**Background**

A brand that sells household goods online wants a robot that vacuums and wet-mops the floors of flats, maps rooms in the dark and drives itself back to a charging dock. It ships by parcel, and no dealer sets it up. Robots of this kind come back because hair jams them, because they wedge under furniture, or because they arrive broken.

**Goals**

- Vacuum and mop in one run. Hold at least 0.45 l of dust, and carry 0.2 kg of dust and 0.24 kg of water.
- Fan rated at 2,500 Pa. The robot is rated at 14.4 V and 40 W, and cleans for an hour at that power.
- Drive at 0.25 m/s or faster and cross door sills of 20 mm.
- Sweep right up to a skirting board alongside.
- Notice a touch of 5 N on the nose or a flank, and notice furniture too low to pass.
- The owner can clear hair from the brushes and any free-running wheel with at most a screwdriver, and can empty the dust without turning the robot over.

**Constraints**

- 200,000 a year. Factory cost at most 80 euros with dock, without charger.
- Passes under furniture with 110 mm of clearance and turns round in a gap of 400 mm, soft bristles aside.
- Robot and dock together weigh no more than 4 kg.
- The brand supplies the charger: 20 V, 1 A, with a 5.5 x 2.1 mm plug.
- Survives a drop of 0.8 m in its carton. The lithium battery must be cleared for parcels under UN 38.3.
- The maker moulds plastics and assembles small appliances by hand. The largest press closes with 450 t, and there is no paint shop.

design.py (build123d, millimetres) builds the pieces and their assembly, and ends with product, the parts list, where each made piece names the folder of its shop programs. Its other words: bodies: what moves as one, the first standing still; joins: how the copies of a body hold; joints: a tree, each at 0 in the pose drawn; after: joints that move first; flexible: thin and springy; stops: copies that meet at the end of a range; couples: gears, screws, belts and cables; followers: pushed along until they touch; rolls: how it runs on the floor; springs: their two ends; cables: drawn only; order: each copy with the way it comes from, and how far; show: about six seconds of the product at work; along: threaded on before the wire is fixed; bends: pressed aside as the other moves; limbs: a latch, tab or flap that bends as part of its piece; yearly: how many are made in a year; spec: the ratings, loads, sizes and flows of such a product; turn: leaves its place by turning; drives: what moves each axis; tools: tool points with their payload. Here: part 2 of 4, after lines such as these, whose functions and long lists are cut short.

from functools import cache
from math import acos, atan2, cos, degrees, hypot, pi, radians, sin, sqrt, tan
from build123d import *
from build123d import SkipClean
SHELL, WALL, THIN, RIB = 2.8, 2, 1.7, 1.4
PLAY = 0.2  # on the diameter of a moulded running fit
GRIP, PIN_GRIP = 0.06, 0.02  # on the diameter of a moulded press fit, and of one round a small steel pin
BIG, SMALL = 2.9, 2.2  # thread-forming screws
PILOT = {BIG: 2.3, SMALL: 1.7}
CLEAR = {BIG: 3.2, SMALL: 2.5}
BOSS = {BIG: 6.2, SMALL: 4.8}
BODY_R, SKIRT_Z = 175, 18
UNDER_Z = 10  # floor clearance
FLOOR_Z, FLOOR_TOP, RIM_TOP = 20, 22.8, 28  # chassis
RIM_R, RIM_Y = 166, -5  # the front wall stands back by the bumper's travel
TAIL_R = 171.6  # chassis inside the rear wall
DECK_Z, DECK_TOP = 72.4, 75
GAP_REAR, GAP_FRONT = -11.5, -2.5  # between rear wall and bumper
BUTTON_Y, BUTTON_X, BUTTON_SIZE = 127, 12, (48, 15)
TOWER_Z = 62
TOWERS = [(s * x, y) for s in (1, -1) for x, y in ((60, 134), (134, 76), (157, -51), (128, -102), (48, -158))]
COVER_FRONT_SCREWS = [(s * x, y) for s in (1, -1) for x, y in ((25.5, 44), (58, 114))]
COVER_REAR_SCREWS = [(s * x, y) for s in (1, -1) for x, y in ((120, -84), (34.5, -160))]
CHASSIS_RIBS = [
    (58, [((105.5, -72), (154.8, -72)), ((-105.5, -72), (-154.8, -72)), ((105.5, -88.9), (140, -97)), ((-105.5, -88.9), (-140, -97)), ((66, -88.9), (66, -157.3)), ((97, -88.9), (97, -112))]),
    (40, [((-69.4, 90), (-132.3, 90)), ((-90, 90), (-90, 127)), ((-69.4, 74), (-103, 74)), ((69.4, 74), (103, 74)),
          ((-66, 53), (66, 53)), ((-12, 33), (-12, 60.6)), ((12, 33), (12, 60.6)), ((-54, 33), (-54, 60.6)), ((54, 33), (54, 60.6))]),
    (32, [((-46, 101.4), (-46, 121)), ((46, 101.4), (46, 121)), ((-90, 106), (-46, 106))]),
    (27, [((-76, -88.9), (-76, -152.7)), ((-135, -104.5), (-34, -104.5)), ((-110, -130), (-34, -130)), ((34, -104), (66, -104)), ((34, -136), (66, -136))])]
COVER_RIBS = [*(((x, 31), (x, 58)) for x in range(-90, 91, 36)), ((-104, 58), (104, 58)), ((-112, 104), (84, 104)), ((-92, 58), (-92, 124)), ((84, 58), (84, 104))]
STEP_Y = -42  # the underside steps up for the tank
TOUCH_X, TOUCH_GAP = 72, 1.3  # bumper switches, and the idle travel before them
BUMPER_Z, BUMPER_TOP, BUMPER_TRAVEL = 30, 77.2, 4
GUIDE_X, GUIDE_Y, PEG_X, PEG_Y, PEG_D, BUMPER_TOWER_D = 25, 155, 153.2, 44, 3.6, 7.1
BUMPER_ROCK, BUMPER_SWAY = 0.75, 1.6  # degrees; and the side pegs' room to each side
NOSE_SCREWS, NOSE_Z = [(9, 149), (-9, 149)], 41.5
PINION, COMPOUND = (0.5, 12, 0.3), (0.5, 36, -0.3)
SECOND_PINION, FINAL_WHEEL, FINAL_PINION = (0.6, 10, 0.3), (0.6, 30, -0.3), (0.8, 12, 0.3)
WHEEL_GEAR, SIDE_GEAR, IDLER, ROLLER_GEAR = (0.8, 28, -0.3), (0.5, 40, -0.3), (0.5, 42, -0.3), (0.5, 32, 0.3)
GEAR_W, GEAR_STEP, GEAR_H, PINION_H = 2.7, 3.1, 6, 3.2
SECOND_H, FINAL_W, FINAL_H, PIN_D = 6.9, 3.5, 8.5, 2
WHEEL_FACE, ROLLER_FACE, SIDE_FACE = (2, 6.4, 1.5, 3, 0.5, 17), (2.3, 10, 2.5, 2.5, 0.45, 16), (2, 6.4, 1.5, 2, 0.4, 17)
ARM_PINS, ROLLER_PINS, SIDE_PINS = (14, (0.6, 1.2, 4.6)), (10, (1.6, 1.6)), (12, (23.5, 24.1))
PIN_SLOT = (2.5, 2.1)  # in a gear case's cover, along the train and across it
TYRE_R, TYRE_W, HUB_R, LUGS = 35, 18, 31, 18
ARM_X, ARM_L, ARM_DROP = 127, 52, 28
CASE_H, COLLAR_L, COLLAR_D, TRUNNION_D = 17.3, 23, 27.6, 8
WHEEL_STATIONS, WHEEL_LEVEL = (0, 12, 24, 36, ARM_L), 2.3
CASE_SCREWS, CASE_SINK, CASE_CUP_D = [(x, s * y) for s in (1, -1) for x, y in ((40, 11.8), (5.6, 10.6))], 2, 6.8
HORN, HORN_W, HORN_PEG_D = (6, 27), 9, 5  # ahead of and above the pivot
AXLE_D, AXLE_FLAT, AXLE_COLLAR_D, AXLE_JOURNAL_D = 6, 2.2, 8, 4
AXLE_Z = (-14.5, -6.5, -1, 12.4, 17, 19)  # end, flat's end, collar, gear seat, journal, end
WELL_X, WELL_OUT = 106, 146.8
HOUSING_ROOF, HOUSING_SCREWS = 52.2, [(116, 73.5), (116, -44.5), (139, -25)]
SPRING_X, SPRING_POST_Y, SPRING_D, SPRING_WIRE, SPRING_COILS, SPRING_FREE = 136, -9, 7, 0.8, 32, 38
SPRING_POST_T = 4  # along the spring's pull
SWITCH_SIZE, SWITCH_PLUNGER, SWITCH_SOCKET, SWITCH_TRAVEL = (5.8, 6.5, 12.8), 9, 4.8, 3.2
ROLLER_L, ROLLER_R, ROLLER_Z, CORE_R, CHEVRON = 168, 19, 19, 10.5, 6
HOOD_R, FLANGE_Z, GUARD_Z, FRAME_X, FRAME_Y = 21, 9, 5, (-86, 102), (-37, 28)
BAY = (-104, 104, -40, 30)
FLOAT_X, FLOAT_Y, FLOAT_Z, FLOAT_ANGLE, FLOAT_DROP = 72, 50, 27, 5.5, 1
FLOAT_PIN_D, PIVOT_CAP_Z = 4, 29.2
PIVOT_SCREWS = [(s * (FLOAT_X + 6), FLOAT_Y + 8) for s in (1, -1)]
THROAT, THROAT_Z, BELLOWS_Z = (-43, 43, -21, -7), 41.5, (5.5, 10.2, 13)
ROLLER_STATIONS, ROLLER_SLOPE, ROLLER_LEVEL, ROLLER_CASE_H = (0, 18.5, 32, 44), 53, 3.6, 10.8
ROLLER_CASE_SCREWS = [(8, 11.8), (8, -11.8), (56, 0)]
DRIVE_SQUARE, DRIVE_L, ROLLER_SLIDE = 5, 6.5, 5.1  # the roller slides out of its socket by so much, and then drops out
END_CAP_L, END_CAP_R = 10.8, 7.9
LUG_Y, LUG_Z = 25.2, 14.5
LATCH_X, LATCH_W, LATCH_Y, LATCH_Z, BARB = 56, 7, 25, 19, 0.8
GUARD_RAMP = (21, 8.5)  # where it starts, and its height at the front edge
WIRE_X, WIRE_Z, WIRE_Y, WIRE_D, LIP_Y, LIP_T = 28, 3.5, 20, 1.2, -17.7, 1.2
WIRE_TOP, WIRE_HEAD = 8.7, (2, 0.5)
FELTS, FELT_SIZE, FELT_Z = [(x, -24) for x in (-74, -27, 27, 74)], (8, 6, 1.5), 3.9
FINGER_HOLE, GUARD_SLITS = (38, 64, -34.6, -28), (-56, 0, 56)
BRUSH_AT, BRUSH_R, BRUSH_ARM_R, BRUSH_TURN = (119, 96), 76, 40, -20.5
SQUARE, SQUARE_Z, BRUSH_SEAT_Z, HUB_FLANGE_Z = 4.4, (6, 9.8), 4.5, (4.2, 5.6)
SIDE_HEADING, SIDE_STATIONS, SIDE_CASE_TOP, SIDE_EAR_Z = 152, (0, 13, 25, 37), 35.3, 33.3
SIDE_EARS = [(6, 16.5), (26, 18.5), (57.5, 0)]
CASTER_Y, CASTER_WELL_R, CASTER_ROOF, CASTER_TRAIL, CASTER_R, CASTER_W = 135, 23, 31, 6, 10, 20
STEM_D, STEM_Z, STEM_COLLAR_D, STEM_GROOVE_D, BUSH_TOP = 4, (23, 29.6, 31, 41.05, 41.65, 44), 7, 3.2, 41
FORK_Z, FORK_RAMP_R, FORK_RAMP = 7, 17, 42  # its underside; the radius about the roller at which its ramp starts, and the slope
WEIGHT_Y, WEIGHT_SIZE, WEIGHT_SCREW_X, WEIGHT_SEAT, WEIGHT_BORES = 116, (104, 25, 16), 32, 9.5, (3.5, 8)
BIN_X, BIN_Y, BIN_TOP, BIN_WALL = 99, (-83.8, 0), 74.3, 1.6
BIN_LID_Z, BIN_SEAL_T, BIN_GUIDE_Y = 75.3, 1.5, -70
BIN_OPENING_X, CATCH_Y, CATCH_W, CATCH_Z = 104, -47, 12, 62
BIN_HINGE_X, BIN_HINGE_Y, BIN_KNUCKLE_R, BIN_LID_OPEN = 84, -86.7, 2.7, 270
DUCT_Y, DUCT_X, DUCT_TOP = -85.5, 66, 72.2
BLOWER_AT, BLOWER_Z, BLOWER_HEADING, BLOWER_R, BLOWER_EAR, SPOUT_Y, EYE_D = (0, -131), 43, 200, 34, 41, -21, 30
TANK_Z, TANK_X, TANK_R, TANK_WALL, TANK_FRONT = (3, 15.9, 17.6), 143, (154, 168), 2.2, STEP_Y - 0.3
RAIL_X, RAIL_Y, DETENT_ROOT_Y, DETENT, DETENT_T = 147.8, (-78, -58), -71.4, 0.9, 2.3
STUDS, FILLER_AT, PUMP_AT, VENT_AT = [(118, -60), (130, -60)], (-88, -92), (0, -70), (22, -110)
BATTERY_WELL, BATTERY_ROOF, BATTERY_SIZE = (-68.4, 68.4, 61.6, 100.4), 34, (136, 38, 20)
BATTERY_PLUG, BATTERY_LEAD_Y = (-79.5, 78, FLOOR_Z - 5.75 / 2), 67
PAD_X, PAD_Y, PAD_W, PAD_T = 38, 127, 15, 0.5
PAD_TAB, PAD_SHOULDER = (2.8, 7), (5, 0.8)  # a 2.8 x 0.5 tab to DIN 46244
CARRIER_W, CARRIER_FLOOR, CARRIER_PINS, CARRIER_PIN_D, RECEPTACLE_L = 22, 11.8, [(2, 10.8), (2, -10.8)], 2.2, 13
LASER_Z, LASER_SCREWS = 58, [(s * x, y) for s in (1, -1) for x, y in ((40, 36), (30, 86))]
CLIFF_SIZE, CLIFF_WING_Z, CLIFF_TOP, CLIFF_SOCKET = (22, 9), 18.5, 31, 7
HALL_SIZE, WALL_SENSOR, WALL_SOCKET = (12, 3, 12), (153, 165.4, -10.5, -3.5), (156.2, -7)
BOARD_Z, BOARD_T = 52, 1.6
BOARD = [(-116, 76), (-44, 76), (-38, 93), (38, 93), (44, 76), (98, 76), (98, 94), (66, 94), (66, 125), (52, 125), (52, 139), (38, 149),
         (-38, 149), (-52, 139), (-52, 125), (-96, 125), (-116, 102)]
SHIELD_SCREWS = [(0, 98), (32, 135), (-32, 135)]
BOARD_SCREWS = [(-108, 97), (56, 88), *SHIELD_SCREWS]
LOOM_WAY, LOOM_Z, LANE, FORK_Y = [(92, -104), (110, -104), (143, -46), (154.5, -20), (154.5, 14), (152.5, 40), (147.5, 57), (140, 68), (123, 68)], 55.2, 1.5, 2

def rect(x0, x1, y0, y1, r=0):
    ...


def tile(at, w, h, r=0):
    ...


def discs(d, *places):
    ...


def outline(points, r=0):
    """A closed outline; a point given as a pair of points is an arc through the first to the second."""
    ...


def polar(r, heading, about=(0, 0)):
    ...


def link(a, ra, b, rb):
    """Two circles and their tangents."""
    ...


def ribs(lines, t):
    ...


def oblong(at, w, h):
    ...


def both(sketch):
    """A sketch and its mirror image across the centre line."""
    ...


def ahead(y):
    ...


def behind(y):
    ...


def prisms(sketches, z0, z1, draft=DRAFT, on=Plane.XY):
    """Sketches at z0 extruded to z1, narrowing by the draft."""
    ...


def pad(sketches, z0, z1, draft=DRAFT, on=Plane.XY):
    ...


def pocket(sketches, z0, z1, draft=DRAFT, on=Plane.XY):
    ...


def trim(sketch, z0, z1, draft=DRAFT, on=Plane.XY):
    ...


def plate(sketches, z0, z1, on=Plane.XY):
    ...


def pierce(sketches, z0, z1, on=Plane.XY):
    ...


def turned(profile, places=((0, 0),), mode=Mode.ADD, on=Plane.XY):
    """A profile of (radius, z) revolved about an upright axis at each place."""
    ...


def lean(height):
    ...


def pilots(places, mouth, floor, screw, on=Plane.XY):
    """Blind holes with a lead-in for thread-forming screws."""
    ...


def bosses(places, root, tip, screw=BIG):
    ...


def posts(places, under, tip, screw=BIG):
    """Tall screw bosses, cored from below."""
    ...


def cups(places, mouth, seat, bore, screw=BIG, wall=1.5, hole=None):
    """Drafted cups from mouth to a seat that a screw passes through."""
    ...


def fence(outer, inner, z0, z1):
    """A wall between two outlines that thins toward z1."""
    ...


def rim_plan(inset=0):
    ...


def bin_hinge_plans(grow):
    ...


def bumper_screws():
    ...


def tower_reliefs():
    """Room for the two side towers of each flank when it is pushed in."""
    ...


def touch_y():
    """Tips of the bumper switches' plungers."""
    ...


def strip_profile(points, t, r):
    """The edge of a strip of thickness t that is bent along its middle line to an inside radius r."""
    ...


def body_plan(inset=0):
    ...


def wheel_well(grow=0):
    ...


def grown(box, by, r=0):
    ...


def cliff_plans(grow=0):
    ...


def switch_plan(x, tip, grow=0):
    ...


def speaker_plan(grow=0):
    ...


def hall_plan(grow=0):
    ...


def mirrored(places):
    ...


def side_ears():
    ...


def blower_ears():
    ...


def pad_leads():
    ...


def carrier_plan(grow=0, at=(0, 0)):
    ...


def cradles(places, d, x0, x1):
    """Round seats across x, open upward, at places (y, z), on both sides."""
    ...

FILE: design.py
def make_chassis():
    roof, nose = BATTERY_ROOF + WALL, CASTER_ROOF + WALL
    with BuildPart() as chassis:
        plate(body_plan(), FLOOR_Z, FLOOR_TOP)
        fence(body_plan(), body_plan(1.8), FLOOR_TOP, RIM_TOP - 0.2)
        # wheel wells with the lower halves of the arms' pivots
        pad(both(wheel_well(THIN)), FLOOR_TOP, TYRE_R)
        pocket(both(wheel_well()), TYRE_R, FLOOR_Z)
        cradles([(ARM_L, TYRE_R)], COLLAR_D + PLAY, WELL_X - 3, WELL_X + 1)
        cradles([(ARM_L, TYRE_R)], TRUNNION_D + PLAY, WELL_OUT - 1, WELL_OUT + 3)
        bosses(mirrored(HOUSING_SCREWS), FLOOR_TOP, TYRE_R)
        # roller bay, with the frame's pivots and its rests
        pierce(rect(*BAY, 2), FLOOR_Z, FLOOR_TOP)
        pad(both(rect(FLOAT_X + 3.8, FLOAT_X + 8.2, FLOAT_Y - 6, FLOAT_Y + 7)), FLOOR_TOP, PIVOT_CAP_Z)
        bosses(PIVOT_SCREWS, FLOOR_TOP, PIVOT_CAP_Z, SMALL)
        cradles([(FLOAT_Y, FLOAT_Z)], FLOAT_PIN_D + PLAY, FLOAT_X + 3, FLOAT_X + 9)
        plate(both(tile((FLOAT_X, BAY[3] + 3), 8, WALL)), FLOOR_TOP, floated((BAY[3] + 2, FLOAT_Z - 3), -FLOAT_DROP)[1])
        # bin well; the inlet duct stands in its rear wall
        pad(both(rect(104.2, 106.7, DUCT_Y - 4.7, -41.5)), FLOOR_TOP, DECK_Z - 0.5)
        pocket(both(rect(103, 108, CATCH_Y - CATCH_W / 2 - 2, -40)), DECK_Z, CATCH_Z - 7)
        pad(both(rect(DUCT_X - 6, 106, DUCT_Y - 4.6, DUCT_Y - 2.1)), FLOOR_TOP, DECK_Z - 0.5)
        pierce(bin_hinge_plans(1.5), BIN_TOP - BIN_KNUCKLE_R - 0.6, DECK_Z)
        pad(both(rect(DUCT_X + 0.2, DUCT_X + 2.2, DUCT_Y - 3.5, DUCT_Y + 1.6)), FLOOR_TOP, 50)
        pad(both(rect(BIN_X - 0.2, 105, BIN_GUIDE_Y, BIN_GUIDE_Y + 2.4)), FLOOR_TOP, 34)
        for s in (1, -1):
            pierce(outline([(BIN_GUIDE_Y, 31), (BIN_GUIDE_Y + 1.5, 34), (BIN_GUIDE_Y, 34)]), s * (BIN_X - 1), s * 104.2, Plane.YZ)
        plate(rect(-DUCT_X - 1, DUCT_X + 1, DUCT_Y + 0.1, DUCT_Y + 2), FLOOR_TOP, FLOOR_TOP + 2.4)
        # battery well and caster well, open below
        pad(grown(BATTERY_WELL, WALL, 2.6), FLOOR_TOP, roof)
        pocket(grown(BATTERY_WELL, 0, 0.6), FLOOR_Z, BATTERY_ROOF)
        pierce(tile((BATTERY_PLUG[0], BATTERY_LEAD_Y), 16, 8, 1), FLOOR_Z, FLOOR_TOP)
        pad(discs(2 * (CASTER_WELL_R + WALL), (0, CASTER_Y)), FLOOR_TOP, nose)
        pocket(discs(2 * CASTER_WELL_R, (0, CASTER_Y)), FLOOR_Z, CASTER_ROOF)
        pad(discs(8.6, (0, CASTER_Y)), nose, BUSH_TOP)
        turned([(0, CASTER_ROOF), (2.5, CASTER_ROOF), ((STEM_D + PLAY) / 2, CASTER_ROOF + 1), ((STEM_D + PLAY) / 2, BUSH_TOP - 0.2), ((STEM_D + PLAY) / 2 + 0.2, BUSH_TOP), (0, BUSH_TOP)], [(0, CASTER_Y)], Mode.SUBTRACT)
        bosses(NOSE_SCREWS, nose, NOSE_Z, SMALL)
        bosses(mirrored([(WEIGHT_SCREW_X, WEIGHT_Y)]), FLOOR_TOP, nose)
        # stiffening ribs
        add([solid for top, lines in CHASSIS_RIBS for solid in prisms(ribs(lines, 1.2 + 2 * lean(top - FLOOR_TOP)), FLOOR_TOP, top)])
        # forks and slots for the looms
        pad(both(rect(WELL_OUT + 1, WELL_OUT + 3, FORK_Y - 1, FORK_Y + 1)), FLOOR_TOP, TYRE_R - 0.2)
        pad(both(rect(WELL_OUT + THIN + 0.2, 160.6, FORK_Y - 1, FORK_Y + 1)), FLOOR_TOP, LOOM_Z + 5)
        pocket([s for run in ribs(zip(LOOM_WAY, LOOM_WAY[1:5]), 3 * LANE + 0.6) for s in both(run)], LOOM_Z + 5, LOOM_Z - 2 * LANE)
        # side brush drive, whose case stands in a gap of the rim
        pierce(Rot(0, 0, 40) * rect(148, 200, -13, 26), FLOOR_TOP, RIM_TOP)
        pierce(discs(17.6, BRUSH_AT), FLOOR_Z, FLOOR_TOP)
        bosses(side_ears(), FLOOR_TOP, SIDE_EAR_Z)
        # posts for laser, board and blower; towers for the top shell
        posts(LASER_SCREWS[::2], FLOOR_Z, LASER_Z)
        posts(LASER_SCREWS[1::2], BATTERY_ROOF, LASER_Z)
        posts([at for at in BOARD_SCREWS if at[1] > BATTERY_WELL[3] or at[0] < BATTERY_WELL[0]], FLOOR_Z, BOARD_Z)
        posts([at for at in BOARD_SCREWS if at[1] < BATTERY_WELL[3] and at[0] > BATTERY_WELL[0]], BATTERY_ROOF, BOARD_Z)
        posts(blower_ears(), FLOOR_Z, BLOWER_Z + 8)
        cups(TOWERS, FLOOR_Z, TOWER_Z - WALL, 6.8)
        plate(discs(9.6, *TOWERS) - discs(BOSS[BIG] + 0.4, *TOWERS), TOWER_Z, TOWER_Z + 1.2)
        # bosses for the bottom cover's screws
        pad(discs(BOSS[BIG] + 0.2, *COVER_FRONT_SCREWS), FLOOR_TOP, FLOOR_Z + 10.5)
        pilots(COVER_FRONT_SCREWS, FLOOR_Z, FLOOR_Z + 9, BIG)
        plate(discs(13, *COVER_REAR_SCREWS), FLOOR_TOP, FLOOR_Z + 4.7)
        pad(discs(BOSS[BIG] + 0.2, *COVER_REAR_SCREWS), FLOOR_Z + 4.7, FLOOR_Z + 13.5)
        pierce(discs(9.8, *COVER_REAR_SCREWS), FLOOR_Z, FLOOR_Z + 3)
        pilots(COVER_REAR_SCREWS, FLOOR_Z + 3, FLOOR_Z + 12, BIG)
        # seats of sensors, switches, speaker and tank contacts
        plate([*cliff_plans(1.3), speaker_plan(RIB), hall_plan(RIB), grown(WALL_SENSOR, 1.2) & rim_plan(0.5), discs(7, *STUDS)], FLOOR_TOP, FLOOR_TOP + 2.5)
        pocket(cliff_plans(0.1), FLOOR_Z, FLOOR_TOP)
        pierce([*cliff_plans(-GRIP / 2), discs(4 - GRIP, *STUDS)], FLOOR_Z, FLOOR_TOP + 2.5)
        pierce(discs(6.6, *STUDS), FLOOR_Z, FLOOR_Z + 0.8)
        pierce([speaker_plan(-GRIP / 2), hall_plan(0.1), grown(WALL_SENSOR, -GRIP / 2)], FLOOR_TOP, FLOOR_TOP + 2.5)
        pierce(rect(WALL_SENSOR[0], 170, WALL_SENSOR[2] - 0.1, WALL_SENSOR[3] + 0.1), FLOOR_TOP + 1.5, RIM_TOP)
        plate([s & rim_plan(0.4) for s in both(switch_plan(TOUCH_X, touch_y(), 1.3))], FLOOR_TOP, FLOOR_TOP + 2.8)
        pierce(both(switch_plan(TOUCH_X, touch_y(), 0.3)), FLOOR_TOP + 2.8, RIM_TOP)
        pierce(both(switch_plan(TOUCH_X, touch_y(), -GRIP / 2)), FLOOR_TOP, FLOOR_TOP + 2.8)
        # five stops behind the bumper's towers
        pocket(tower_reliefs(), FLOOR_Z, RIM_TOP)
        back = BUMPER_TRAVEL + BUMPER_TOWER_D / 2 - lean(FLOOR_Z - SKIRT_Z)
        pad([rect(x - 1, x + 1, y - back - 9, y - back) - rim_plan(1) for x, y in bumper_screws()[1:-1]], FLOOR_Z, RIM_TOP - 0.4)
        # slots and windows for the bumper's pegs
        r = PEG_D / 2
        slot = link((GUIDE_X, GUIDE_Y + 0.2), r + PLAY / 2, (GUIDE_X, GUIDE_Y - BUMPER_TRAVEL - 0.2), r + PLAY / 2)
        window = rect(PEG_X - r - BUMPER_SWAY, PEG_X + r + BUMPER_SWAY, PEG_Y - r - BUMPER_TRAVEL - 0.3, PEG_Y + r, 1)
        pierce([*both(slot), *both(window)], FLOOR_Z, FLOOR_TOP + 1)
        # holes for the pad carriers' pins, and for the charging leads
        pierce([discs(CARRIER_PIN_D - GRIP, *mirrored([(PAD_X + x, PAD_Y + y) for x, y in CARRIER_PINS])), discs(8, *pad_leads())], FLOOR_Z, FLOOR_TOP + 1)
    return chassis.part


def underside(inset):
    """The cover's front tray, or with an inset the room in it."""
    z = UNDER_Z + inset
    with BuildPart() as tray:
        turned([(0, z), (RIM_R - 10 - 0.4 * inset, z), (RIM_R - inset, FLOOR_Z - 1 + inset / 4), (RIM_R - inset, FLOOR_Z), (0, FLOOR_Z)], [(0, RIM_Y)])
        trim(ahead(STEP_Y + inset), FLOOR_Z, z)
        turned([(0, z), (32, z), (15, z + 2.2), (0, z + 2.2)], [BRUSH_AT], Mode.SUBTRACT)
    return tray.part


def cover_openings(grow=0):
    return [*both(wheel_well(grow) & behind(57 + grow)), grown(BAY, grow, 2 + grow), discs(2 * (CASTER_WELL_R + grow), (0, CASTER_Y))]


def cover_holes():
    """For the cliff sensors, the side brush, the charging pads and the bumper's tabs."""
    tabs = [rect(PEG_X - 3.1 - BUMPER_SWAY, BODY_R, PEG_Y - 4 - BUMPER_TRAVEL, PEG_Y + 4), rect(GUIDE_X - 3.4, GUIDE_X + 3.4, GUIDE_Y - 3.4 - BUMPER_TRAVEL, BODY_R)]
    return [*cliff_plans(0.4), discs(17.8, BRUSH_AT), *both(carrier_plan(0.3, (PAD_X, PAD_Y))), *(s for tab in tabs for s in both(tab))]


def rail_plans(x0, x1):
    return both(rect(RAIL_X + x0, RAIL_X + x1, *RAIL_Y))


def make_bottom_cover():
    with BuildPart() as coamings:
        pad(cover_openings(1.6), UNDER_Z, FLOOR_Z)
        # these trap the wings of the cliff sensors and the pad carriers under the chassis
        pad([*cliff_plans(2.9), *both(carrier_plan(1.9, (PAD_X, PAD_Y)))], UNDER_Z, CLIFF_WING_Z - 0.1)
        add(underside(0), mode=Mode.INTERSECT)
    with BuildPart() as cover:
        add(underside(0))
        plate(discs(2 * TAIL_R) & behind(GAP_REAR - 3), SKIRT_Z, FLOOR_Z)
        add(underside(SHELL), mode=Mode.SUBTRACT)
        add(coamings.part)
        pocket([*cover_openings(), *cover_holes()], UNDER_Z, FLOOR_Z)
        pierce(discs(4.6, *STUDS), UNDER_Z, FLOOR_Z)
        pocket(tower_reliefs(), UNDER_Z, FLOOR_Z)
        cups(COVER_FRONT_SCREWS, UNDER_Z, FLOOR_Z - WALL, 6.4)
        cups(COVER_REAR_SCREWS, SKIRT_Z, FLOOR_Z + 1, 6.4)
        # ribs up to the chassis, and low ones that carry the battery
        pad(ribs(COVER_RIBS, 1.6), UNDER_Z + SHELL, FLOOR_Z)
        plate([rect(x - 0.7, x + 0.7, BATTERY_WELL[2], BATTERY_WELL[3]) for x in (-50, 0, 50)], UNDER_Z + SHELL, BATTERY_ROOF - BATTERY_SIZE[2] - 0.1)
        # rails for the tank, each under a window for its core
        pad(rail_plans(0, WALL), SKIRT_Z, TANK_Z[1] - 1.8)
        plate(rail_plans(-3.6, 1), TANK_Z[1] - 1.8, TANK_Z[1] - 0.1)
        pierce(rail_plans(-3.8, 0), SKIRT_Z, FLOOR_Z)
    return cover.part


def pad_heights():
    """Of the pad's face, its shoulders' top and its tab's tip."""
    shoulder = CARRIER_FLOOR + PAD_SHOULDER[1]
    return UNDER_Z - PAD_T, shoulder, shoulder + PAD_TAB[1]


def make_charging_pad():
    """Two legs with shoulders lock it in its carrier; the outer one ends in the tab for the lead."""
    (face, shoulder, tip), w, x = pad_heights(), PAD_TAB[0], (PAD_W - PAD_T) / 2
    with BuildPart() as contact:
        plate(tile((0, 0), PAD_W, PAD_W, 1), face, UNDER_Z)
        pierce(both(tile((x, 0), 2.2, w + 1.2)), face, UNDER_Z)
        plate(strip_profile([(-x, shoulder), (-x, face + PAD_T / 2), (x, face + PAD_T / 2), (x, tip)], PAD_T, PAD_T), -w / 2, w / 2, Plane.XZ)
        plate(both(tile((x, 0), PAD_T, PAD_SHOULDER[0])), CARRIER_FLOOR, shoulder)
    return contact.part


def make_pad_carrier():
    """Moulded round a pad's legs. It hangs on the chassis, so that the bottom cover comes off without a lead."""
    with BuildPart() as carrier:
        pad(carrier_plan(0.1), CLIFF_WING_Z, UNDER_Z)
        plate(carrier_plan(1.3), CLIFF_WING_Z, FLOOR_Z)
        pocket(carrier_plan(-1.4), FLOOR_Z, CARRIER_FLOOR)
        plate(discs(CARRIER_PIN_D, *CARRIER_PINS), FLOOR_Z, FLOOR_TOP)
        add(make_charging_pad(), mode=Mode.SUBTRACT)
    return carrier.part


def make_counterweight():
    """A length of flat bar. It keeps 3.7 N on the caster with a full bin and no tank, against the wheels' torque and the dock's contacts."""
    (length, width, height), screws = WEIGHT_SIZE, mirrored([(WEIGHT_SCREW_X, 0)])
    with BuildPart() as weight:
        plate(tile((0, 0), length, width), 0, height)
        pierce(discs(WEIGHT_BORES[0], *screws), 0, WEIGHT_SEAT)
        pierce(discs(WEIGHT_BORES[1], *screws), WEIGHT_SEAT, height)
    return weight.part


def make_main_board():
    with BuildPart() as board:
        plate(outline(BOARD, 1.5), 0, BOARD_T)
        pierce(discs(3.2, *BOARD_SCREWS), 0, BOARD_T)
    return board.part


def shield_plan(inset=0):
    return outline([(-72 + inset, 104 + inset), (-8 + inset, 104 + inset), (-8 + inset, 92.5 + inset), (8 - inset, 92.5 + inset), (8 - inset, 104 + inset), (42 - inset, 104 + inset),
                    (42 - inset, 142.5 - inset), (9 + inset, 142.5 - inset), (9 + inset, 139 - inset), (-9 - inset, 139 - inset), (-9 - inset, 142.5 - inset), (-42 + inset, 142.5 - inset),
                    (-42 + inset, 124 - inset), (-72 + inset, 124 - inset)], 1.5)


def make_board_shield():
    seat, top = BOARD_Z + BOARD_T, 63
    with BuildPart() as shield:
        plate(shield_plan(), top - 2.8, top)
        pierce(shield_plan(1.2), top - 2.8, top - 1.2)
        cups(SHIELD_SCREWS, top, seat + WALL, 6, wall=1)
        pierce(oblong((0, BUTTON_Y), 2 * BUTTON_X + 11, 11), top - 2, top)
    return shield.part


# ---------------------------------------------------------------- gears
def teeth(gear):
    """Involute teeth at 20 degrees with round roots, one of them on the x axis."""
    module, count, shift = gear
    pitch = module * count / 2
    base, tip, root = pitch * cos(radians(20)), tip_r(gear), pitch - module * (1.25 - shift)
    involute = lambda angle: tan(angle) - angle
    half = lambda r: degrees((pi / 2 + 2 * shift * tan(radians(20)) - 0.1) / count + involute(radians(20)) - involute(acos(min(base / r, 1))))
    at = lambda k, r, side: polar(r, 360 * (k % count) / count + side * half(r))
    low = max(base, root + 0.35 * module)
    mid, points = (low + tip) / 2, [at(0, low, -1)]
    for k in range(count):
        points += [(at(k, mid, -1), at(k, tip, -1)), at(k, tip, 1), (at(k, mid, 1), at(k, low, 1)), (polar(root, 360 * (k + 0.5) / count), at(k + 1, low, -1))]
    return outline(points)


def tip_r(gear):
    module, count, shift = gear
    return module * (count / 2 + shift + 0.9)


def phases(first, meshes):
    """The turn of each gear in a row along x, so that teeth meet gaps."""
    turns = [first]
    for a, b in meshes:
        turns.append(180 + 180 / b[1] - turns[-1] * a[1] / b[1])
    return turns


def flatted(d, flat):
    return discs(d) & rect(-d, d, -flat, flat)


def motor_pinion(face):
    with BuildPart() as pinion:
        plate(teeth(PINION), 0, PINION_H)
        pierce(discs(face[0]), 0, PINION_H)
    return pinion.part


def make_pinion():
    return motor_pinion(WHEEL_FACE)


def make_roller_pinion():
    return motor_pinion(ROLLER_FACE)


def compound_gear(large, width, small, height):
    with BuildPart() as gear:
        plate(teeth(large), 0, width)
        pierce(discs(2 * tip_r(large) - 8.4 * large[0]) - discs(2 * tip_r(small) - 3.4 * small[0]), 0, width - 1.6)
        plate(teeth(small), width, height)
        pierce(discs(PIN_D + PLAY), 0, height)
    return gear.part


def make_compound_gear():
    return compound_gear(COMPOUND, GEAR_W, PINION, GEAR_H)


def make_second_gear():
    return compound_gear(COMPOUND, GEAR_W, SECOND_PINION, SECOND_H)


def make_final_gear():
    return compound_gear(FINAL_WHEEL, FINAL_W, FINAL_PINION, FINAL_H)


def make_wheel_gear():
    width = AXLE_Z[4] - AXLE_Z[3] - 0.1
    with BuildPart() as gear:
        plate(teeth(WHEEL_GEAR), 0, width)
        pierce(discs(16.4) - discs(10.4), width - 2.2, width)
        pierce(flatted(AXLE_D - 0.04, AXLE_FLAT - 0.02), 0, width)
    return gear.part


def make_idler():
    with BuildPart() as gear:
        plate(teeth(IDLER), 0, PINION_H)
        pierce(discs(16) - discs(5.6), 1.8, PINION_H)
        pierce(discs(PIN_D + PLAY), 0, PINION_H)
    return gear.part


def pin_bosses(stations, back, root, tips, floors, bore=PIN_D - PIN_GRIP):
    """Bosses for the gears' pins. The seats are blind, so that case and cover trap each pin."""
    for at, tip, floor in zip(stations, tips, floors):
        way = 1 if back > tip else -1
        pad(discs(4.8 + 2 * lean(tip - root), at), root, tip)
        turned([(0, tip), (bore / 2 + 0.2, tip), (bore / 2, tip + 0.2 * way), (bore / 2, floor), (0, floor)], [at], Mode.SUBTRACT)
        if abs(floor - back) > 2.5:
            pocket(discs(PIN_D + 0.2, at), back, floor + way)


def pin_slot(at, tip, floor, heading=0):
    """Opens a seat in a cover to a slot along the train, with a lead-in. Its flanks take the tooth loads."""
    place, (length, width) = Pos(*at) * Rot(0, 0, heading), PIN_SLOT
    pierce(place * oblong((0, 0), length, width), tip, floor)
    pocket(place * oblong((0, 0), length + 0.4, width + 0.4), tip, tip + 0.2, 45)


def pin_ends(pins):
    """The floors of the seats in the cover."""
    length, floors = pins
    return [z + length + PLAY for z in floors]


def bearing_seat(d, mouth, way, through, end):
    """Profile of a drafted seat for a ring 5 wide, with a lead-in and a shoulder."""
    r = d / 2 - 0.75 * GRIP
    return [(0, mouth), (r + 0.45, mouth), (r + 0.055, mouth + 0.4 * way), (r, mouth + 5 * way), (through / 2, mouth + 5 * way), (through / 2 - 0.05, end), (0, end)]


def motor_screws(face, at=(0, 0), turn=0):
    return [polar(face[5] / 2, turn + s * 90, at) for s in (-1, 1)]


def motor_holes(face, at, turn, z0, z1):
    pierce([discs(face[1] + 0.1, at), discs(face[3] + 0.2, *motor_screws(face, at, turn))], z0, z1)


# ---------------------------------------------------------------- wheel modules
# An arm lies along its own x from the pivot to the axle; its z runs outward from the motor's face.
def arm_frame(side):
    return Plane(origin=(side * ARM_X, ARM_L, TYRE_R), x_dir=(0, -1, 0), z_dir=(side, 0, 0)).location


def arm_plan(inset=0):
    return link((0, 0), 13.1 - inset, (ARM_L, 0), 14.2 - inset)


def arm_pins():
    return [(x, 0) for x in WHEEL_STATIONS[1:4]]

def arm_levels():
    return [WHEEL_LEVEL + k * GEAR_STEP for k in range(3)]


@cache
def make_left_arm():
    axle, horn = (ARM_L, 0), (-HORN[0], HORN[1])
    with BuildPart() as arm:
        # dirt shield with a labyrinth lip, and the horn for the spring
        plate([discs(2 * HUB_R - 2, axle), link((0, 0), COLLAR_D / 2 + 0.3, axle, 14.2)], 0, THIN)
        plate(discs(2 * HUB_R - 5.4, axle) - discs(2 * HUB_R - 8, axle), 0, -2.8)
        plate([link(root, HORN_W / 2, horn, HORN_W / 2) for root in ((0, 0), (horn[0], 0))], 0, 3)
        pad(discs(HORN_PEG_D + 0.2, horn), 3, 18)
        pad(discs(HORN_PEG_D + 2, horn), 3, 5, 30)
        pocket(discs(2, horn), 0, 15)
        # gear case
        pad(arm_plan(), THIN, CASE_H)
        pocket(arm_plan(1.5), CASE_H, THIN)
        pierce(discs(7.2, *CASE_SCREWS), CASE_H - CASE_SINK, CASE_H)
        bosses(CASE_SCREWS, THIN, CASE_H - CASE_SINK, SMALL)
        pin_bosses(arm_pins(), 0, THIN, [z - 0.2 for z in arm_levels()], ARM_PINS[1])
        # collar round the motor, which is the inner pivot
        pad(discs(COLLAR_D + 2 * lean(COLLAR_L - 1)), 0, -COLLAR_L)
        pad(rect(-1, 1, -15.2, 15.2), 0, WELL_X + 0.3 - ARM_X)
        pocket(discs(24.6 + 2 * lean(COLLAR_L)), -COLLAR_L, 0)
        motor_holes(WHEEL_FACE, (0, 0), 0, 0, THIN)
        # seat of the 686 bearing
        pad(discs(17, axle), 0, -6)
        turned(bearing_seat(13, -6, 1, 10.4, THIN), [axle], Mode.SUBTRACT)
    return arm.part


def make_right_arm():
    with BuildPart() as arm:
        add(mirror(make_left_arm(), Plane.XZ, mode=Mode.PRIVATE))
    return arm.part


def make_arm_cover():
    top, tips = CASE_H + THIN, [z + height for z, height in zip(arm_levels(), (GEAR_H + 0.2, SECOND_H + 0.2, FINAL_H + 0.15))]
    with BuildPart() as cover:
        plate(arm_plan(0.15), CASE_H, top)
        # sunk screws, whose cups stand clear in the case's notches
        pad(discs(CASE_CUP_D, *CASE_SCREWS), top, CASE_H - CASE_SINK)
        pierce(discs(4.6, *CASE_SCREWS), top - CASE_SINK, top)
        plate(discs(4.8, arm_pins()[2]), top, top + 0.5)
        pin_bosses(arm_pins(), top, CASE_H, tips, pin_ends(ARM_PINS), PIN_D + 0.03)
        # the first pin locates the cover, and the other two stand in slots
        for k in (1, 2):
            pin_slot(arm_pins()[k], tips[k], pin_ends(ARM_PINS)[k])
        plate(discs(8.4, (ARM_L, 0)), CASE_H, CASE_H - 0.15)
        # outer pivot
        plate(discs(TRUNNION_D + 3), top, WELL_OUT - ARM_X - 0.3)
        plate(discs(TRUNNION_D), top, top + 3)
        pierce(discs(TRUNNION_D - 3.4), top - 0.2, top + 3)
        pierce([discs(AXLE_JOURNAL_D + PLAY, (ARM_L, 0)), discs(CLEAR[SMALL], *CASE_SCREWS)], 0, top)
    return cover.part


def make_wheel_axle():
    end, flat_end, collar, seat, journal, tip = AXLE_Z
    r, rc, rj = AXLE_D / 2, AXLE_COLLAR_D / 2, AXLE_JOURNAL_D / 2
    with BuildPart() as axle:
        turned([(1.5, end), (r - 0.4, end), (r, end + 0.4), (r, collar), (rc, collar), (rc, seat), (r, seat), (r, journal - 0.3), (r - 0.3, journal), (rj, journal), (rj, tip - 0.3), (rj - 0.3, tip),
                (0, tip), (0, end + 10.8), (1.25, end + 10), (1.25, end + 8), (1.5, end + 8)])
        # two flats each for the hub and the gear
        for z0, z1 in ((end, flat_end), (seat, tip)):
            pierce([ahead(AXLE_FLAT), behind(-AXLE_FLAT)], z0, z1)
    return axle.part


def make_wheel_hub():
    z0, z1 = -1 - TYRE_W, -1
    with BuildPart() as hub:
        turned([(1.7, z0 + 2.5), (3.2, z0 + 2.5), (3.3, z0), (HUB_R - 0.2, z0), (HUB_R, z1), (HUB_R - 1.8, z1), (HUB_R - 2, z0 + WALL), (5.4, z0 + WALL), (5.2, -6.6), (4, -6.6), (4, -6), (1.7, -6)])
        pad([Rot(0, 0, 60 * k) * rect(5, HUB_R - 1.2, -0.7, 0.7) for k in range(6)], z0 + WALL, -8)
        pocket(flatted(AXLE_D + 0.19, AXLE_FLAT + 0.095), -6, AXLE_Z[0] - 0.1)
        pierce(discs(AXLE_D + 0.3), AXLE_Z[1] - 0.2, -6)
    return hub.part


def make_tyre():
    z0, z1 = -1 - TYRE_W, -1
    mid = (z0 + z1) / 2
    groove = outline([(TYRE_R - 2, -1.8), (TYRE_R + 1, -3.2), (TYRE_R + 1, 3.2), (TYRE_R - 2, 1.8)])
    with BuildPart() as tyre:
        turned([(HUB_R - 0.2, z0), (TYRE_R - 1, z0), (TYRE_R - 0.1, z0 + 1), (TYRE_R, mid), (TYRE_R - 0.1, z1 - 1), (TYRE_R - 1, z1), (HUB_R, z1)])
        # the lugs run straight across, so that a threshold's edge enters a groove and the next lug lands on top of it
        pierce([Rot(0, 0, 360 * (k + 0.75) / LUGS) * groove for k in range(LUGS)], z0, z1)
    return tyre.part


def horn_at(drop):
    """The horn's peg (y, z) with the arm dropped by that angle."""
    return polar(hypot(*HORN), degrees(atan2(HORN[1], HORN[0])) + drop, (ARM_L, TYRE_R))


def drop_switch_at():
    """Its x, and the tip of its plunger."""
    return SPRING_X + 7.2, horn_at(ARM_DROP)[0] - HORN_PEG_D / 2 + SWITCH_TRAVEL - 1


def wheel_arch(inset):
    with BuildPart() as arch:
        plate(discs(2 * (TYRE_R + 2.8 - inset), (0, TYRE_R)), 100, 140, Plane.YZ)
        trim(rect(WELL_X + 0.2 - THIN + inset, 129.8 + THIN - inset, -45, 45), TYRE_R + 10, DECK_Z)
    return arch.part


def hook_window():
    return rect(SPRING_X - 1.9, SPRING_X + 1.9, SPRING_POST_Y - SPRING_POST_T - 2.2, SPRING_POST_Y - SPRING_POST_T)


@cache
def make_right_housing():
    under, spring_z = HOUSING_ROOF - THIN, horn_at(0)[1]
    tilt = radians(ARM_DROP) - atan2(HORN[0], HORN[1])
    stop = ARM_L - (HOUSING_ROOF - TYRE_R) * tan(tilt) - HORN_W / 2 / cos(tilt)
    with BuildPart() as housing:
        pad(wheel_well(THIN), TYRE_R, HOUSING_ROOF)
        add(wheel_arch(0))
        plate([link(at, 4.2, (at[0], at[1] - (5 if at[1] > 0 else -5)), 4.2) for at in HOUSING_SCREWS], TYRE_R, TYRE_R + WALL)
        pocket(wheel_well(), TYRE_R, under)
        add(wheel_arch(THIN), mode=Mode.SUBTRACT)
        pierce(discs(CLEAR[BIG], *HOUSING_SCREWS), TYRE_R, TYRE_R + WALL)
        # upper halves of the pivots
        pierce(discs(COLLAR_D + PLAY, (ARM_L, TYRE_R)), WELL_X - 3, WELL_X + 1, Plane.YZ)
        pierce(discs(TRUNNION_D + PLAY, (ARM_L, TYRE_R)), WELL_OUT - 1, WELL_OUT + 3, Plane.YZ)
        # the arm's stops: a rib above the gear case, and the end of the horn's slot
        plate(rect(130.4, 136, -1, 1), under + 0.2, TYRE_R + 14.17)
        pierce([rect(ARM_X - 0.6, ARM_X + 3.6, stop, 64), rect(ARM_X, ARM_X + 18.6, 54, 62)], under, HOUSING_ROOF)
        # hook for the spring, over a window for its core
        with BuildPart(mode=Mode.PRIVATE) as hook:
            y, back = SPRING_POST_Y, SPRING_POST_Y - SPRING_POST_T
            plate(outline([(back, HOUSING_ROOF), (y + 18, HOUSING_ROOF), (y, spring_z - 3.8), (y - 0.1, spring_z + 3.6), (back - 1.8, spring_z + 3.6), (back - 1.8, spring_z + 2), (back - 0.2, spring_z + 2)]),
                  SPRING_X - 2, SPRING_X + 2, Plane.YZ)
            trim(tile((SPRING_X, y), 3.4, 40), HOUSING_ROOF, DECK_Z)
        add(hook.part)
        pierce(hook_window(), under, HOUSING_ROOF)
        # fence that keeps the loom off the horn
        pad(rect(ARM_X - 6, ARM_X + 8, 64.2, 65.6), HOUSING_ROOF, LOOM_Z + 4)
        # seat of the drop switch
        plate(switch_plan(*drop_switch_at(), 1.2), HOUSING_ROOF, HOUSING_ROOF + 2.8)
        pierce(switch_plan(*drop_switch_at(), -GRIP / 2), HOUSING_ROOF, HOUSING_ROOF + 2.8)
    return housing.part


def make_left_housing():
    with BuildPart() as housing:
        add(mirror(make_right_housing(), Plane.YZ, mode=Mode.PRIVATE))
    return housing.part


def spring_length():
    return round(horn_at(0)[0] - HORN_PEG_D / 2 - 0.08 - SPRING_POST_Y, 2)


def make_wheel_spring():
    with BuildPart() as spring:
        plate(discs(SPRING_D) - discs(SPRING_D - 2 * SPRING_WIRE), 0, spring_length())
    return spring.part


# ---------------------------------------------------------------- roller module
def floated(at, angle):
    """A point (y, z) of the roller frame when it has risen by that angle."""
    y, z = at[0] - FLOAT_Y, at[1] - FLOAT_Z
    return polar(hypot(y, z), degrees(atan2(z, y)) - angle, (FLOAT_Y, FLOAT_Z))


def float_stop():
    y, z = floated((0, ROLLER_Z), FLOAT_ANGLE)
    return z + sqrt((HOOD_R + WALL) ** 2 - (1.55 - y) ** 2)


def arch(r, z0, y=0, z=ROLLER_Z):
    """A half circle about the roller on splayed legs."""
    splay = r + (z - z0) * tan(radians(2))
    return outline([(y - splay, z0), (y + splay, z0), (y + r, z), ((y, z + r), (y - r, z))])


def latch_plans(y0, y1, grow=0):
    return [rect(sx * LATCH_X - LATCH_W / 2 - grow, sx * LATCH_X + LATCH_W / 2 + grow, sy * y0, sy * y1) for sx in (1, -1) for sy in (1, -1)]


def make_roller_frame():
    top, (x0, x1) = FLANGE_Z + WALL, FRAME_X
    with BuildPart() as hood:
        plate(arch(HOOD_R + WALL, top), x0, x1 + 1, Plane.YZ)
        trim(rect(x0 - 5, x1, -40, 40), top, 50)
    with BuildPart() as room:
        plate(arch(HOOD_R, FLANGE_Z), x0, x1, Plane.YZ)
        trim(rect(x0 - 5, x1 - THIN, -40, 40), FLANGE_Z, 50)
    with BuildPart() as guides:
        start = ROLLER_L / 2 + ROLLER_SLIDE + 0.2
        pad([rect(start, x1 - 0.8, s * (END_CAP_R + 0.2), s * (END_CAP_R + 2.2)) for s in (1, -1)], THROAT_Z, FLANGE_Z + 1)
        pad(rect(start, x1 - 0.8, -0.9, 0.9), THROAT_Z, ROLLER_Z + END_CAP_R + 0.2)
        add(hood.part, mode=Mode.INTERSECT)
    with BuildPart() as frame:
        plate(rect(x0, x1, *FRAME_Y), FLANGE_Z, top)
        add(hood.part)
        pad(throat_plan(WALL + 0.6), top, THROAT_Z)
        # catches for the guard, lugs for the gear case
        pad(latch_plans(HOOD_R + 1, LATCH_Y), top, LATCH_Z)
        pad([rect(x0 - 1, x0 + 9, s * (HOOD_R + 1), s * (LUG_Y + 2.7)) for s in (1, -1)], top, LUG_Z + 2.7)
        pierce(rect(x0 - 2, x0, -40, 40), FLANGE_Z, THROAT_Z)
        pierce(discs(PILOT[SMALL], (LUG_Y, LUG_Z), (-LUG_Y, LUG_Z)), x0, x0 + 8.2, Plane.YZ)
        pierce(latch_plans(LATCH_Y, LATCH_Y + 5, 0.5), FLANGE_Z, top)
        # pivot arms
        for s in (1, -1):
            with BuildPart(mode=Mode.PRIVATE) as arm:
                plate(outline([(10, top), (FRAME_Y[1], top), (FRAME_Y[1] + 0.4, FLOAT_Z - 3), (FLOAT_Y, FLOAT_Z - 3), ((FLOAT_Y + 3, FLOAT_Z), (FLOAT_Y, FLOAT_Z + 3)), (10, FLOAT_Z + 9)]),
                      s * FLOAT_X - 3, s * FLOAT_X + 3, Plane.YZ)
                trim(tile((s * FLOAT_X, 30), 3.4, 60), top, THROAT_Z)
            add(arm.part)
            plate(discs(5, (FLOAT_Y, FLOAT_Z)), s * FLOAT_X, s * (FLOAT_X + 3.6), Plane.YZ)
            plate(discs(FLOAT_PIN_D, (FLOAT_Y, FLOAT_Z)), s * FLOAT_X, s * (FLOAT_X + 8.6), Plane.YZ)
        add(room.part, mode=Mode.SUBTRACT)
        pocket(throat_plan(0), THROAT_Z, ROLLER_Z)
        add(guides.part)
    return frame.part


def make_pivot_cap():
    with BuildPart() as cap:
        plate(rect(-2.2, 2.2, -13, 3, 1), 0, WALL)
        pierce(discs(CLEAR[SMALL]), 0, WALL)
    return cap.part


# The roller's gear case stands about the roller's axis: its x runs rearward, its y up, its z outward.
def roller_case_frame():
    return Plane(origin=(FRAME_X[0], 0, ROLLER_Z), x_dir=(0, -1, 0), z_dir=(-1, 0, 0)).location


def along_train(places):
    return [polar(y, 270 - ROLLER_SLOPE, polar(x, 180 - ROLLER_SLOPE)) for x, y in places]


def roller_stations():
    return along_train([(x, 0) for x in ROLLER_STATIONS])


def roller_case_plan(inset=0):
    output, idler, _, motor = roller_stations()
    return link(output, 11.6 - inset, idler, 13.2 - inset) + link(idler, 13.2 - inset, motor, 13.2 - inset)


def make_roller_gear_case():
    output, idler, compound, motor = roller_stations()
    lugs = [(s * LUG_Y, LUG_Z - ROLLER_Z) for s in (1, -1)]
    with BuildPart() as case:
        # its floor closes the frame's left end
        plate([arch(HOOD_R + WALL, FLANGE_Z - ROLLER_Z, 0, 0), rect(-LUG_Y - 2.7, LUG_Y + 2.7, FLANGE_Z - ROLLER_Z, LUG_Z - ROLLER_Z + 2.7)], 0, THIN)
        pad([roller_case_plan(), discs(BOSS[SMALL] + 0.6, *along_train(ROLLER_CASE_SCREWS))], 0, THIN)
        pad(roller_case_plan(lean(THIN)), THIN, ROLLER_CASE_H)
        pocket(roller_case_plan(1.5), ROLLER_CASE_H, THIN)
        bosses(along_train(ROLLER_CASE_SCREWS), THIN, ROLLER_CASE_H, SMALL)
        pin_bosses([idler, compound], 0, THIN, [ROLLER_LEVEL + GEAR_STEP - 0.2, ROLLER_LEVEL - 0.2], ROLLER_PINS[1])
        pierce(discs(CLEAR[SMALL], *lugs), 0, THIN)
        motor_holes(ROLLER_FACE, motor, 180 - ROLLER_SLOPE, 0, THIN)
        # seat of the 6800 bearing
        pad(discs(22.6), THIN, 6.2)
        turned(bearing_seat(19, 0, 1, 16.6, 6.2), mode=Mode.SUBTRACT)
    return case.part


def make_roller_gear_cover():
    output, idler, compound, _ = roller_stations()
    screws, top = along_train(ROLLER_CASE_SCREWS), ROLLER_CASE_H + THIN
    tips = [ROLLER_LEVEL + GEAR_H + play for play in (0.35, 0.1)]
    with BuildPart() as cover:
        plate([roller_case_plan(0.1), discs(BOSS[SMALL], *screws)], ROLLER_CASE_H, top)
        plate(discs(7, output), ROLLER_CASE_H, ROLLER_LEVEL + GEAR_H + 0.35)
        pin_bosses([idler, compound], top, ROLLER_CASE_H, tips, pin_ends(ROLLER_PINS), PIN_D + 0.03)
        # the compound gear's pin locates the cover, and the idler's stands in a slot
        pin_slot(idler, tips[0], pin_ends(ROLLER_PINS)[0], 180 - ROLLER_SLOPE)
        pierce([discs(3.6 + PLAY, output), discs(CLEAR[SMALL], *screws)], 0, top)
    return cover.part


def square_plan(grow=0):
    return Rot(0, 0, 45) * tile((0, 0), DRIVE_SQUARE + 2 * grow, DRIVE_SQUARE + 2 * grow)


def make_roller_gear():
    """The roller's drive socket."""
    z = ROLLER_LEVEL + GEAR_STEP - 0.1
    with BuildPart() as gear:
        plate(teeth(ROLLER_GEAR), z, z + PINION_H)
        turned([(0, -0.5), (4.6, -0.5), (5.01, 0), (5.01, 5), (6.1, 5), (6.1, z), (1.8, z + 1), (1.8, ROLLER_CASE_H + THIN), (0, ROLLER_CASE_H + THIN)])
        pocket(square_plan(0.05), -0.5, z - 0.6)
        pocket(square_plan(0.45), -0.5, -0.1, 45)
    return gear.part


def chevron(thickness, way, margin=4):
    """A V along the roller, seen from outside."""
    x = ROLLER_L / 2 - margin
    return outline([(u, way * v + side * thickness / 2) for side in (1, -1) for u, v in ((-x, CHEVRON), (0, -CHEVRON), (x, CHEVRON))[::side]])


def barrel(r0, r1, x0, x1):
    """A ring about the roller's axis."""
    return prisms(discs(2 * r1) - discs(2 * r0) if r0 else discs(2 * r1), x0, x1, 0, Plane.YZ)


def wire_gaps():
    return [ring for s in (1, -1) for ring in barrel(ROLLER_Z - WIRE_Z - 1.2, 25, s * WIRE_X - 1.5, s * WIRE_X + 1.5)]


@cache
def make_roller_core():
    half = ROLLER_L / 2
    with BuildPart() as grooves:
        plate(chevron(2.5, 1), 0, 12, Plane.XZ)
        plate(chevron(2.5, -1), 0, -12, Plane.XZ)
        add(barrel(0, CORE_R - 1.1, -half, half), mode=Mode.SUBTRACT)
    with BuildPart() as core:
        add(barrel(0, CORE_R, -half, half))
        # the drive square has the draft of its socket, and bears in it over 5
        pad(square_plan(), -half, -half - DRIVE_L, on=Plane.YZ)
        chamfer(core.edges().group_by(Axis.X)[0], 0.4)
        # a collar keeps hair out, and the drive bearing in its seat
        add(barrel(5.1, 6.3, -half, -half - 1.4))
        add(grooves.part, mode=Mode.SUBTRACT)
        # bore, with the seat of the 688 bearing
        turned([(0, half), (8.4, half), (8 - GRIP / 3, half - 0.4), (8 - GRIP / 3, half - 5), (7.5, half - 5), (7.5, half - 5.1), (6.05, 2 - half), (0, 2 - half)], mode=Mode.SUBTRACT, on=Plane.YZ)
    return core.part


def make_roller_blades():
    half = ROLLER_L / 2
    with BuildPart() as blades:
        pad(chevron(2.1, 1, 3), 0, 20)
        pad(chevron(2.1, -1, 3), 0, -20)
        add(barrel(0, ROLLER_R - 0.1, -half, half), mode=Mode.INTERSECT)
        add([ring for s in (1, -1) for ring in barrel(0, CORE_R + 1.5, s * (half - 3.6), s * (half - 0.4))])
        add([*barrel(0, CORE_R, -half, half), *wire_gaps()], mode=Mode.SUBTRACT)
    return blades.part


def make_bristle_row():
    half, pitch = ROLLER_L / 2, 4
    with BuildPart() as row:
        plate(chevron(2.4, 1), 0, 20, Plane.XZ)
        add(barrel(CORE_R - 1.1, ROLLER_R - 0.1, 4.1 - half, half - 4.1), mode=Mode.INTERSECT)
        add(wire_gaps(), mode=Mode.SUBTRACT)
        pierce([outline([(k * pitch, -12), (k * pitch - 0.35, -20), (k * pitch + 0.35, -20)]) for k in range(-19, 20) if abs(k * pitch) != WIRE_X], -10, 10)
    return row.part


def make_roller_end_cap():
    """Carries the roller's idle end; its z runs outward from the roller."""
    with BuildPart() as cap:
        box = (-END_CAP_R, END_CAP_R, FLANGE_Z - ROLLER_Z, END_CAP_R + 0.1)
        pad(grown(box, 0, 2), END_CAP_L, 1)
        pocket(grown(box, -THIN, 1), END_CAP_L, 1 + THIN)
        turned([(0, 1), (5.1, 1), (5, 0), (4.04, 0), (3.98, -4.6), (3.6, -5), (0, -5)])
        pocket(discs(4.6), 1 + THIN, -3.4)
    return cap.part


def guard_ramp(lift):
    """A line along the ramp at the guard's front edge, lifted by so much."""
    (start, height), end = GUARD_RAMP, FRAME_Y[1]
    return [(start, GUARD_Z + lift), (end, height + lift)]


def make_roller_guard():
    top, (y0, y1), x = GUARD_Z + 1.8, FRAME_Y, FRAME_X[1]
    wires = [(sx * WIRE_X, sy * WIRE_Y) for sx in (1, -1) for sy in (1, -1)]
    with BuildPart() as guard:
        pad(rect(-x, x, y0, y1 + 2, 3), top, GUARD_Z, 20)
        # rim and ribs up to the frame's flange
        plate(rect(FRAME_X[0], x, y0, y1 + 5, 3) - rect(FRAME_X[0] + RIB, x - RIB, y0 + RIB, y1 + 9, 1.6), top, FLANGE_Z)
        plate([*(rect(FRAME_X[0], x - 1, s * (HOOD_R + 0.3), s * (HOOD_R + 1.7)) for s in (1, -1)), rect(91, 91 + RIB, -HOOD_R - 1, HOOD_R + 1)], top, FLANGE_Z)
        # two wedges behind the end cap push the roller home and keep it there
        end, wall = ROLLER_L / 2 + END_CAP_L + 0.15, x - THIN - 0.3
        for y in (END_CAP_R - THIN / 2, THIN / 2 - END_CAP_R):
            with BuildPart(mode=Mode.PRIVATE) as wedge:
                plate(outline([(end - 0.1, top), (x - 1, top), (x - 1, FLANGE_Z), (wall, FLANGE_Z), (wall - 0.2, FLANGE_Z + 8), (wall - 2, FLANGE_Z + 8), (end, FLANGE_Z + 4)]), -20, 20, Plane.XZ)
                trim(tile((x, y), 40, THIN), top, FLANGE_Z + 9)
            add(wedge.part)
        plate([discs(4, *wires), rect(-ROLLER_L / 2, ROLLER_L / 2, LIP_Y - 1.8, LIP_Y + 1.6)], top, WIRE_TOP)
        # the front edge is a ramp, on which a threshold lifts the frame
        plate(outline([(GUARD_RAMP[0], top), (y1, top), (y1, FLANGE_Z), (LATCH_Y + 0.2, FLANGE_Z)]), -x, x, Plane.YZ)
        pierce(outline([*guard_ramp(0), (y1, FLANGE_Z), (y1 + 9, FLANGE_Z), (y1 + 9, GUARD_Z)]), -x - 1, x + 1, Plane.YZ)
        pierce(rect(-ROLLER_L / 2, ROLLER_L / 2, -15.4, 15.4, 1), GUARD_Z, FLANGE_Z)
        # finger holes, slits in the front lip, and seats of the felts
        pierce([*both(grown(FINGER_HOLE, 0, 1)), *(rect(at - 0.5, at + 0.5, 15, HOOD_R - 0.5) for at in GUARD_SLITS)], GUARD_Z, top)
        pierce([tile(at, FELT_SIZE[0] + 0.4, FELT_SIZE[1] + 0.4, 0.7) for at in FELTS], GUARD_Z, FELT_Z + FELT_SIZE[2])
        pierce(discs(WIRE_D + 0.1, *wires), GUARD_Z, FLANGE_Z)
        pierce(rect(1.5 - ROLLER_L / 2, ROLLER_L / 2 - 1.5, LIP_Y - (LIP_T - 0.2) / 2, LIP_Y + (LIP_T - 0.2) / 2), GUARD_Z, GUARD_Z + 2.6)
        # four latches, each beside a window for its core; their barbs slope both ways, so that the guard pulls off by hand
        y = LATCH_Y + 0.1
        for sx, sy in ((1, 1), (1, -1), (-1, 1), (-1, -1)):
            with BuildPart(mode=Mode.PRIVATE) as latch:
                root = FLANGE_Z if sy > 0 else top
                hook = [(y + 0.15, root), (y + 1.45, root), (y + 1.2, LATCH_Z + 3.3), (y + 0.3, LATCH_Z + 3.3), (y - BARB, LATCH_Z + BARB + 0.3), (y - BARB, LATCH_Z + BARB - 0.1), (y, LATCH_Z - 0.1)]
                plate(outline([(sy * u, z) for u, z in hook]), sx * LATCH_X - 6, sx * LATCH_X + 6, Plane.YZ)
                trim(tile((sx * LATCH_X, 0), LATCH_W, 80), top, LATCH_Z + 4)
            add(latch.part)
        pierce(latch_plans(LATCH_Y - 1.4, y + 0.15, 0.3), GUARD_Z, FLANGE_Z)
    return guard.part


def make_guard_wire(leg=0):
    """A staple whose ends are upset over the guard. With a leg's extra length, its blank."""
    with BuildPart() as wire:
        with BuildLine(Plane.YZ) as path:
            FilletPolyline((-WIRE_Y, WIRE_TOP + leg), (-WIRE_Y, WIRE_Z), (WIRE_Y, WIRE_Z), (WIRE_Y, WIRE_TOP + leg), radius=1.5 * WIRE_D)
        with BuildSketch(Plane(path.line @ 0, z_dir=path.line % 0)):
            Circle(WIRE_D / 2)
        sweep()
        if not leg:
            plate(discs(WIRE_HEAD[0], (0, WIRE_Y), (0, -WIRE_Y)), WIRE_TOP, WIRE_TOP + WIRE_HEAD[1])
    return wire.part


def make_guard_lip():
    """A rubber squeegee, notched for the wires."""
    with BuildPart() as lip:
        plate(rect(1.5 - ROLLER_L / 2, ROLLER_L / 2 - 1.5, 0, 6.8), 0, LIP_T)
        pierce([rect(s * WIRE_X - 1.5, s * WIRE_X + 1.5, 0, 3.6) for s in (1, -1)], 0, LIP_T)
    return lip.part


def make_guard_felt():
    """The guard glides on four of them."""
    w, d, t = FELT_SIZE
    with BuildPart() as felt:
        plate(tile((0, 0), w, d, 0.5), 0, t)
    return felt.part


def throat_plan(grow):
    return grown(THROAT, grow, 4 + grow)


def make_bellows():
    """One thin, deep fold lets the frame float under its own weight. The bin bends the flared lip down by 1.5, and suction draws it tight."""
    fold, waist, height = BELLOWS_Z
    outer = [(-3, 0.3), (0, 0.3), (0, 1.6), (0.9, 1.6), (fold, 5), (waist, 1.5), (height, 4)]
    inner = [(-3, -0.7), (0.9, -0.7), (0.9, 0.85), (fold, 4.25), (waist, 0.75), (height, 3.3)]
    with BuildPart() as bellows:
        for profile, mode in ((outer, Mode.ADD), (inner, Mode.SUBTRACT)):
            for (z0, g0), (z1, g1) in zip(profile, profile[1:]):
                if z1 > z0:
                    loft([Pos(0, 0, z0) * throat_plan(g0), Pos(0, 0, z1) * throat_plan(g1)], ruled=True, mode=mode)
    return bellows.part


# ---------------------------------------------------------------- side brush drive
# It lies along its own x from the brush to the motor.
def side_frame():
    return Pos(*BRUSH_AT) * Rot(0, 0, SIDE_HEADING)


def side_plan(inset=0):
    return link((0, 0), 13 - inset, (SIDE_STATIONS[3], 0), 13 - inset)


def side_ear_plans():
    return [link((x, y), 4, (min(x, SIDE_STATIONS[3] + 10), min(y, 10)), 4) for x, y in SIDE_EARS]


def side_levels():
    """Tops of the two compound gears, from the brush's side."""
    return SIDE_CASE_TOP - 0.6 - GEAR_STEP, SIDE_CASE_TOP - 0.6


def make_side_case():
    pins, floor = [(x, 0) for x in SIDE_STATIONS[1:3]], FLOOR_TOP + THIN
    with BuildPart() as case:
        pad(side_plan(), SIDE_CASE_TOP, FLOOR_TOP)
        plate(side_ear_plans(), SIDE_EAR_Z, SIDE_CASE_TOP)
        pocket(side_plan(1.6), SIDE_CASE_TOP, floor)
        pin_bosses(pins, FLOOR_TOP, floor, [z - GEAR_H - 0.2 for z in side_levels()], SIDE_PINS[1])
        # bush of the output shaft inside a hair cup
        plate(discs(10.4), floor, floor + 0.7)
        pad(discs(10.6), FLOOR_TOP, UNDER_Z + 4)
        turned([(7, FLOOR_TOP), (8.6, FLOOR_TOP), (8.4, UNDER_Z + 1), (7.25, UNDER_Z + 1)])
        pocket(discs(7.04 + PLAY), floor + 0.7, UNDER_Z + 4)
        pierce(discs(CLEAR[BIG], *SIDE_EARS), SIDE_EAR_Z, SIDE_CASE_TOP)
    return case.part


def make_side_cover():
    pins, top = [(x, 0) for x in SIDE_STATIONS[1:3]], SIDE_CASE_TOP + THIN
    with BuildPart() as cover:
        plate([side_plan(), *side_ear_plans()], SIDE_CASE_TOP, top)
        pin_bosses(pins, top, SIDE_CASE_TOP, [z + 0.2 for z in side_levels()], pin_ends(SIDE_PINS), PIN_D + 0.03)
        pierce([discs(5.8 + PLAY), discs(CLEAR[BIG], *SIDE_EARS)], FLOOR_TOP, top)
        motor_holes(SIDE_FACE, (SIDE_STATIONS[3], 0), 0, SIDE_CASE_TOP, top)
    return cover.part


def make_side_gear():
    """Output gear on its own hollow shaft, with a square for the brush."""
    z, top = FLOOR_TOP + THIN + 0.9, SIDE_CASE_TOP + THIN
    with BuildPart() as gear:
        plate(teeth(SIDE_GEAR), z, z + GEAR_STEP)
        turned([(0, 9.8), (3.38, 9.8), (3.52, z), (3.4, z + GEAR_STEP), (3.33, SIDE_CASE_TOP - 0.2), (2.9, SIDE_CASE_TOP - 0.2), (2.9, top), (0, top)])
        pocket(discs(3.6), top, 14.4)
        plate(tile((0, 0), SQUARE, SQUARE), *SQUARE_Z)
        pilots([(0, 0)], 6, 13, SMALL)
    return gear.part


# ---------------------------------------------------------------- caster
def caster_pocket(grow=0):
    return tile((0, -CASTER_TRAIL), CASTER_W + 1 + 2 * grow, 2 * CASTER_R + 1.6 + 2 * grow, 3 + grow)


def fork_ramp(inset=0):
    """A cone about the roller bevels the side that leads, and carries a threshold on from the bottom cover's ramp."""
    r, top = FORK_RAMP_R - inset / sin(radians(FORK_RAMP)), STEM_Z[1]
    turned([(0, FORK_Z), (r, FORK_Z), (r + (top - FORK_Z) / tan(radians(FORK_RAMP)), top), (0, top)], [(0, -CASTER_TRAIL)], Mode.INTERSECT)
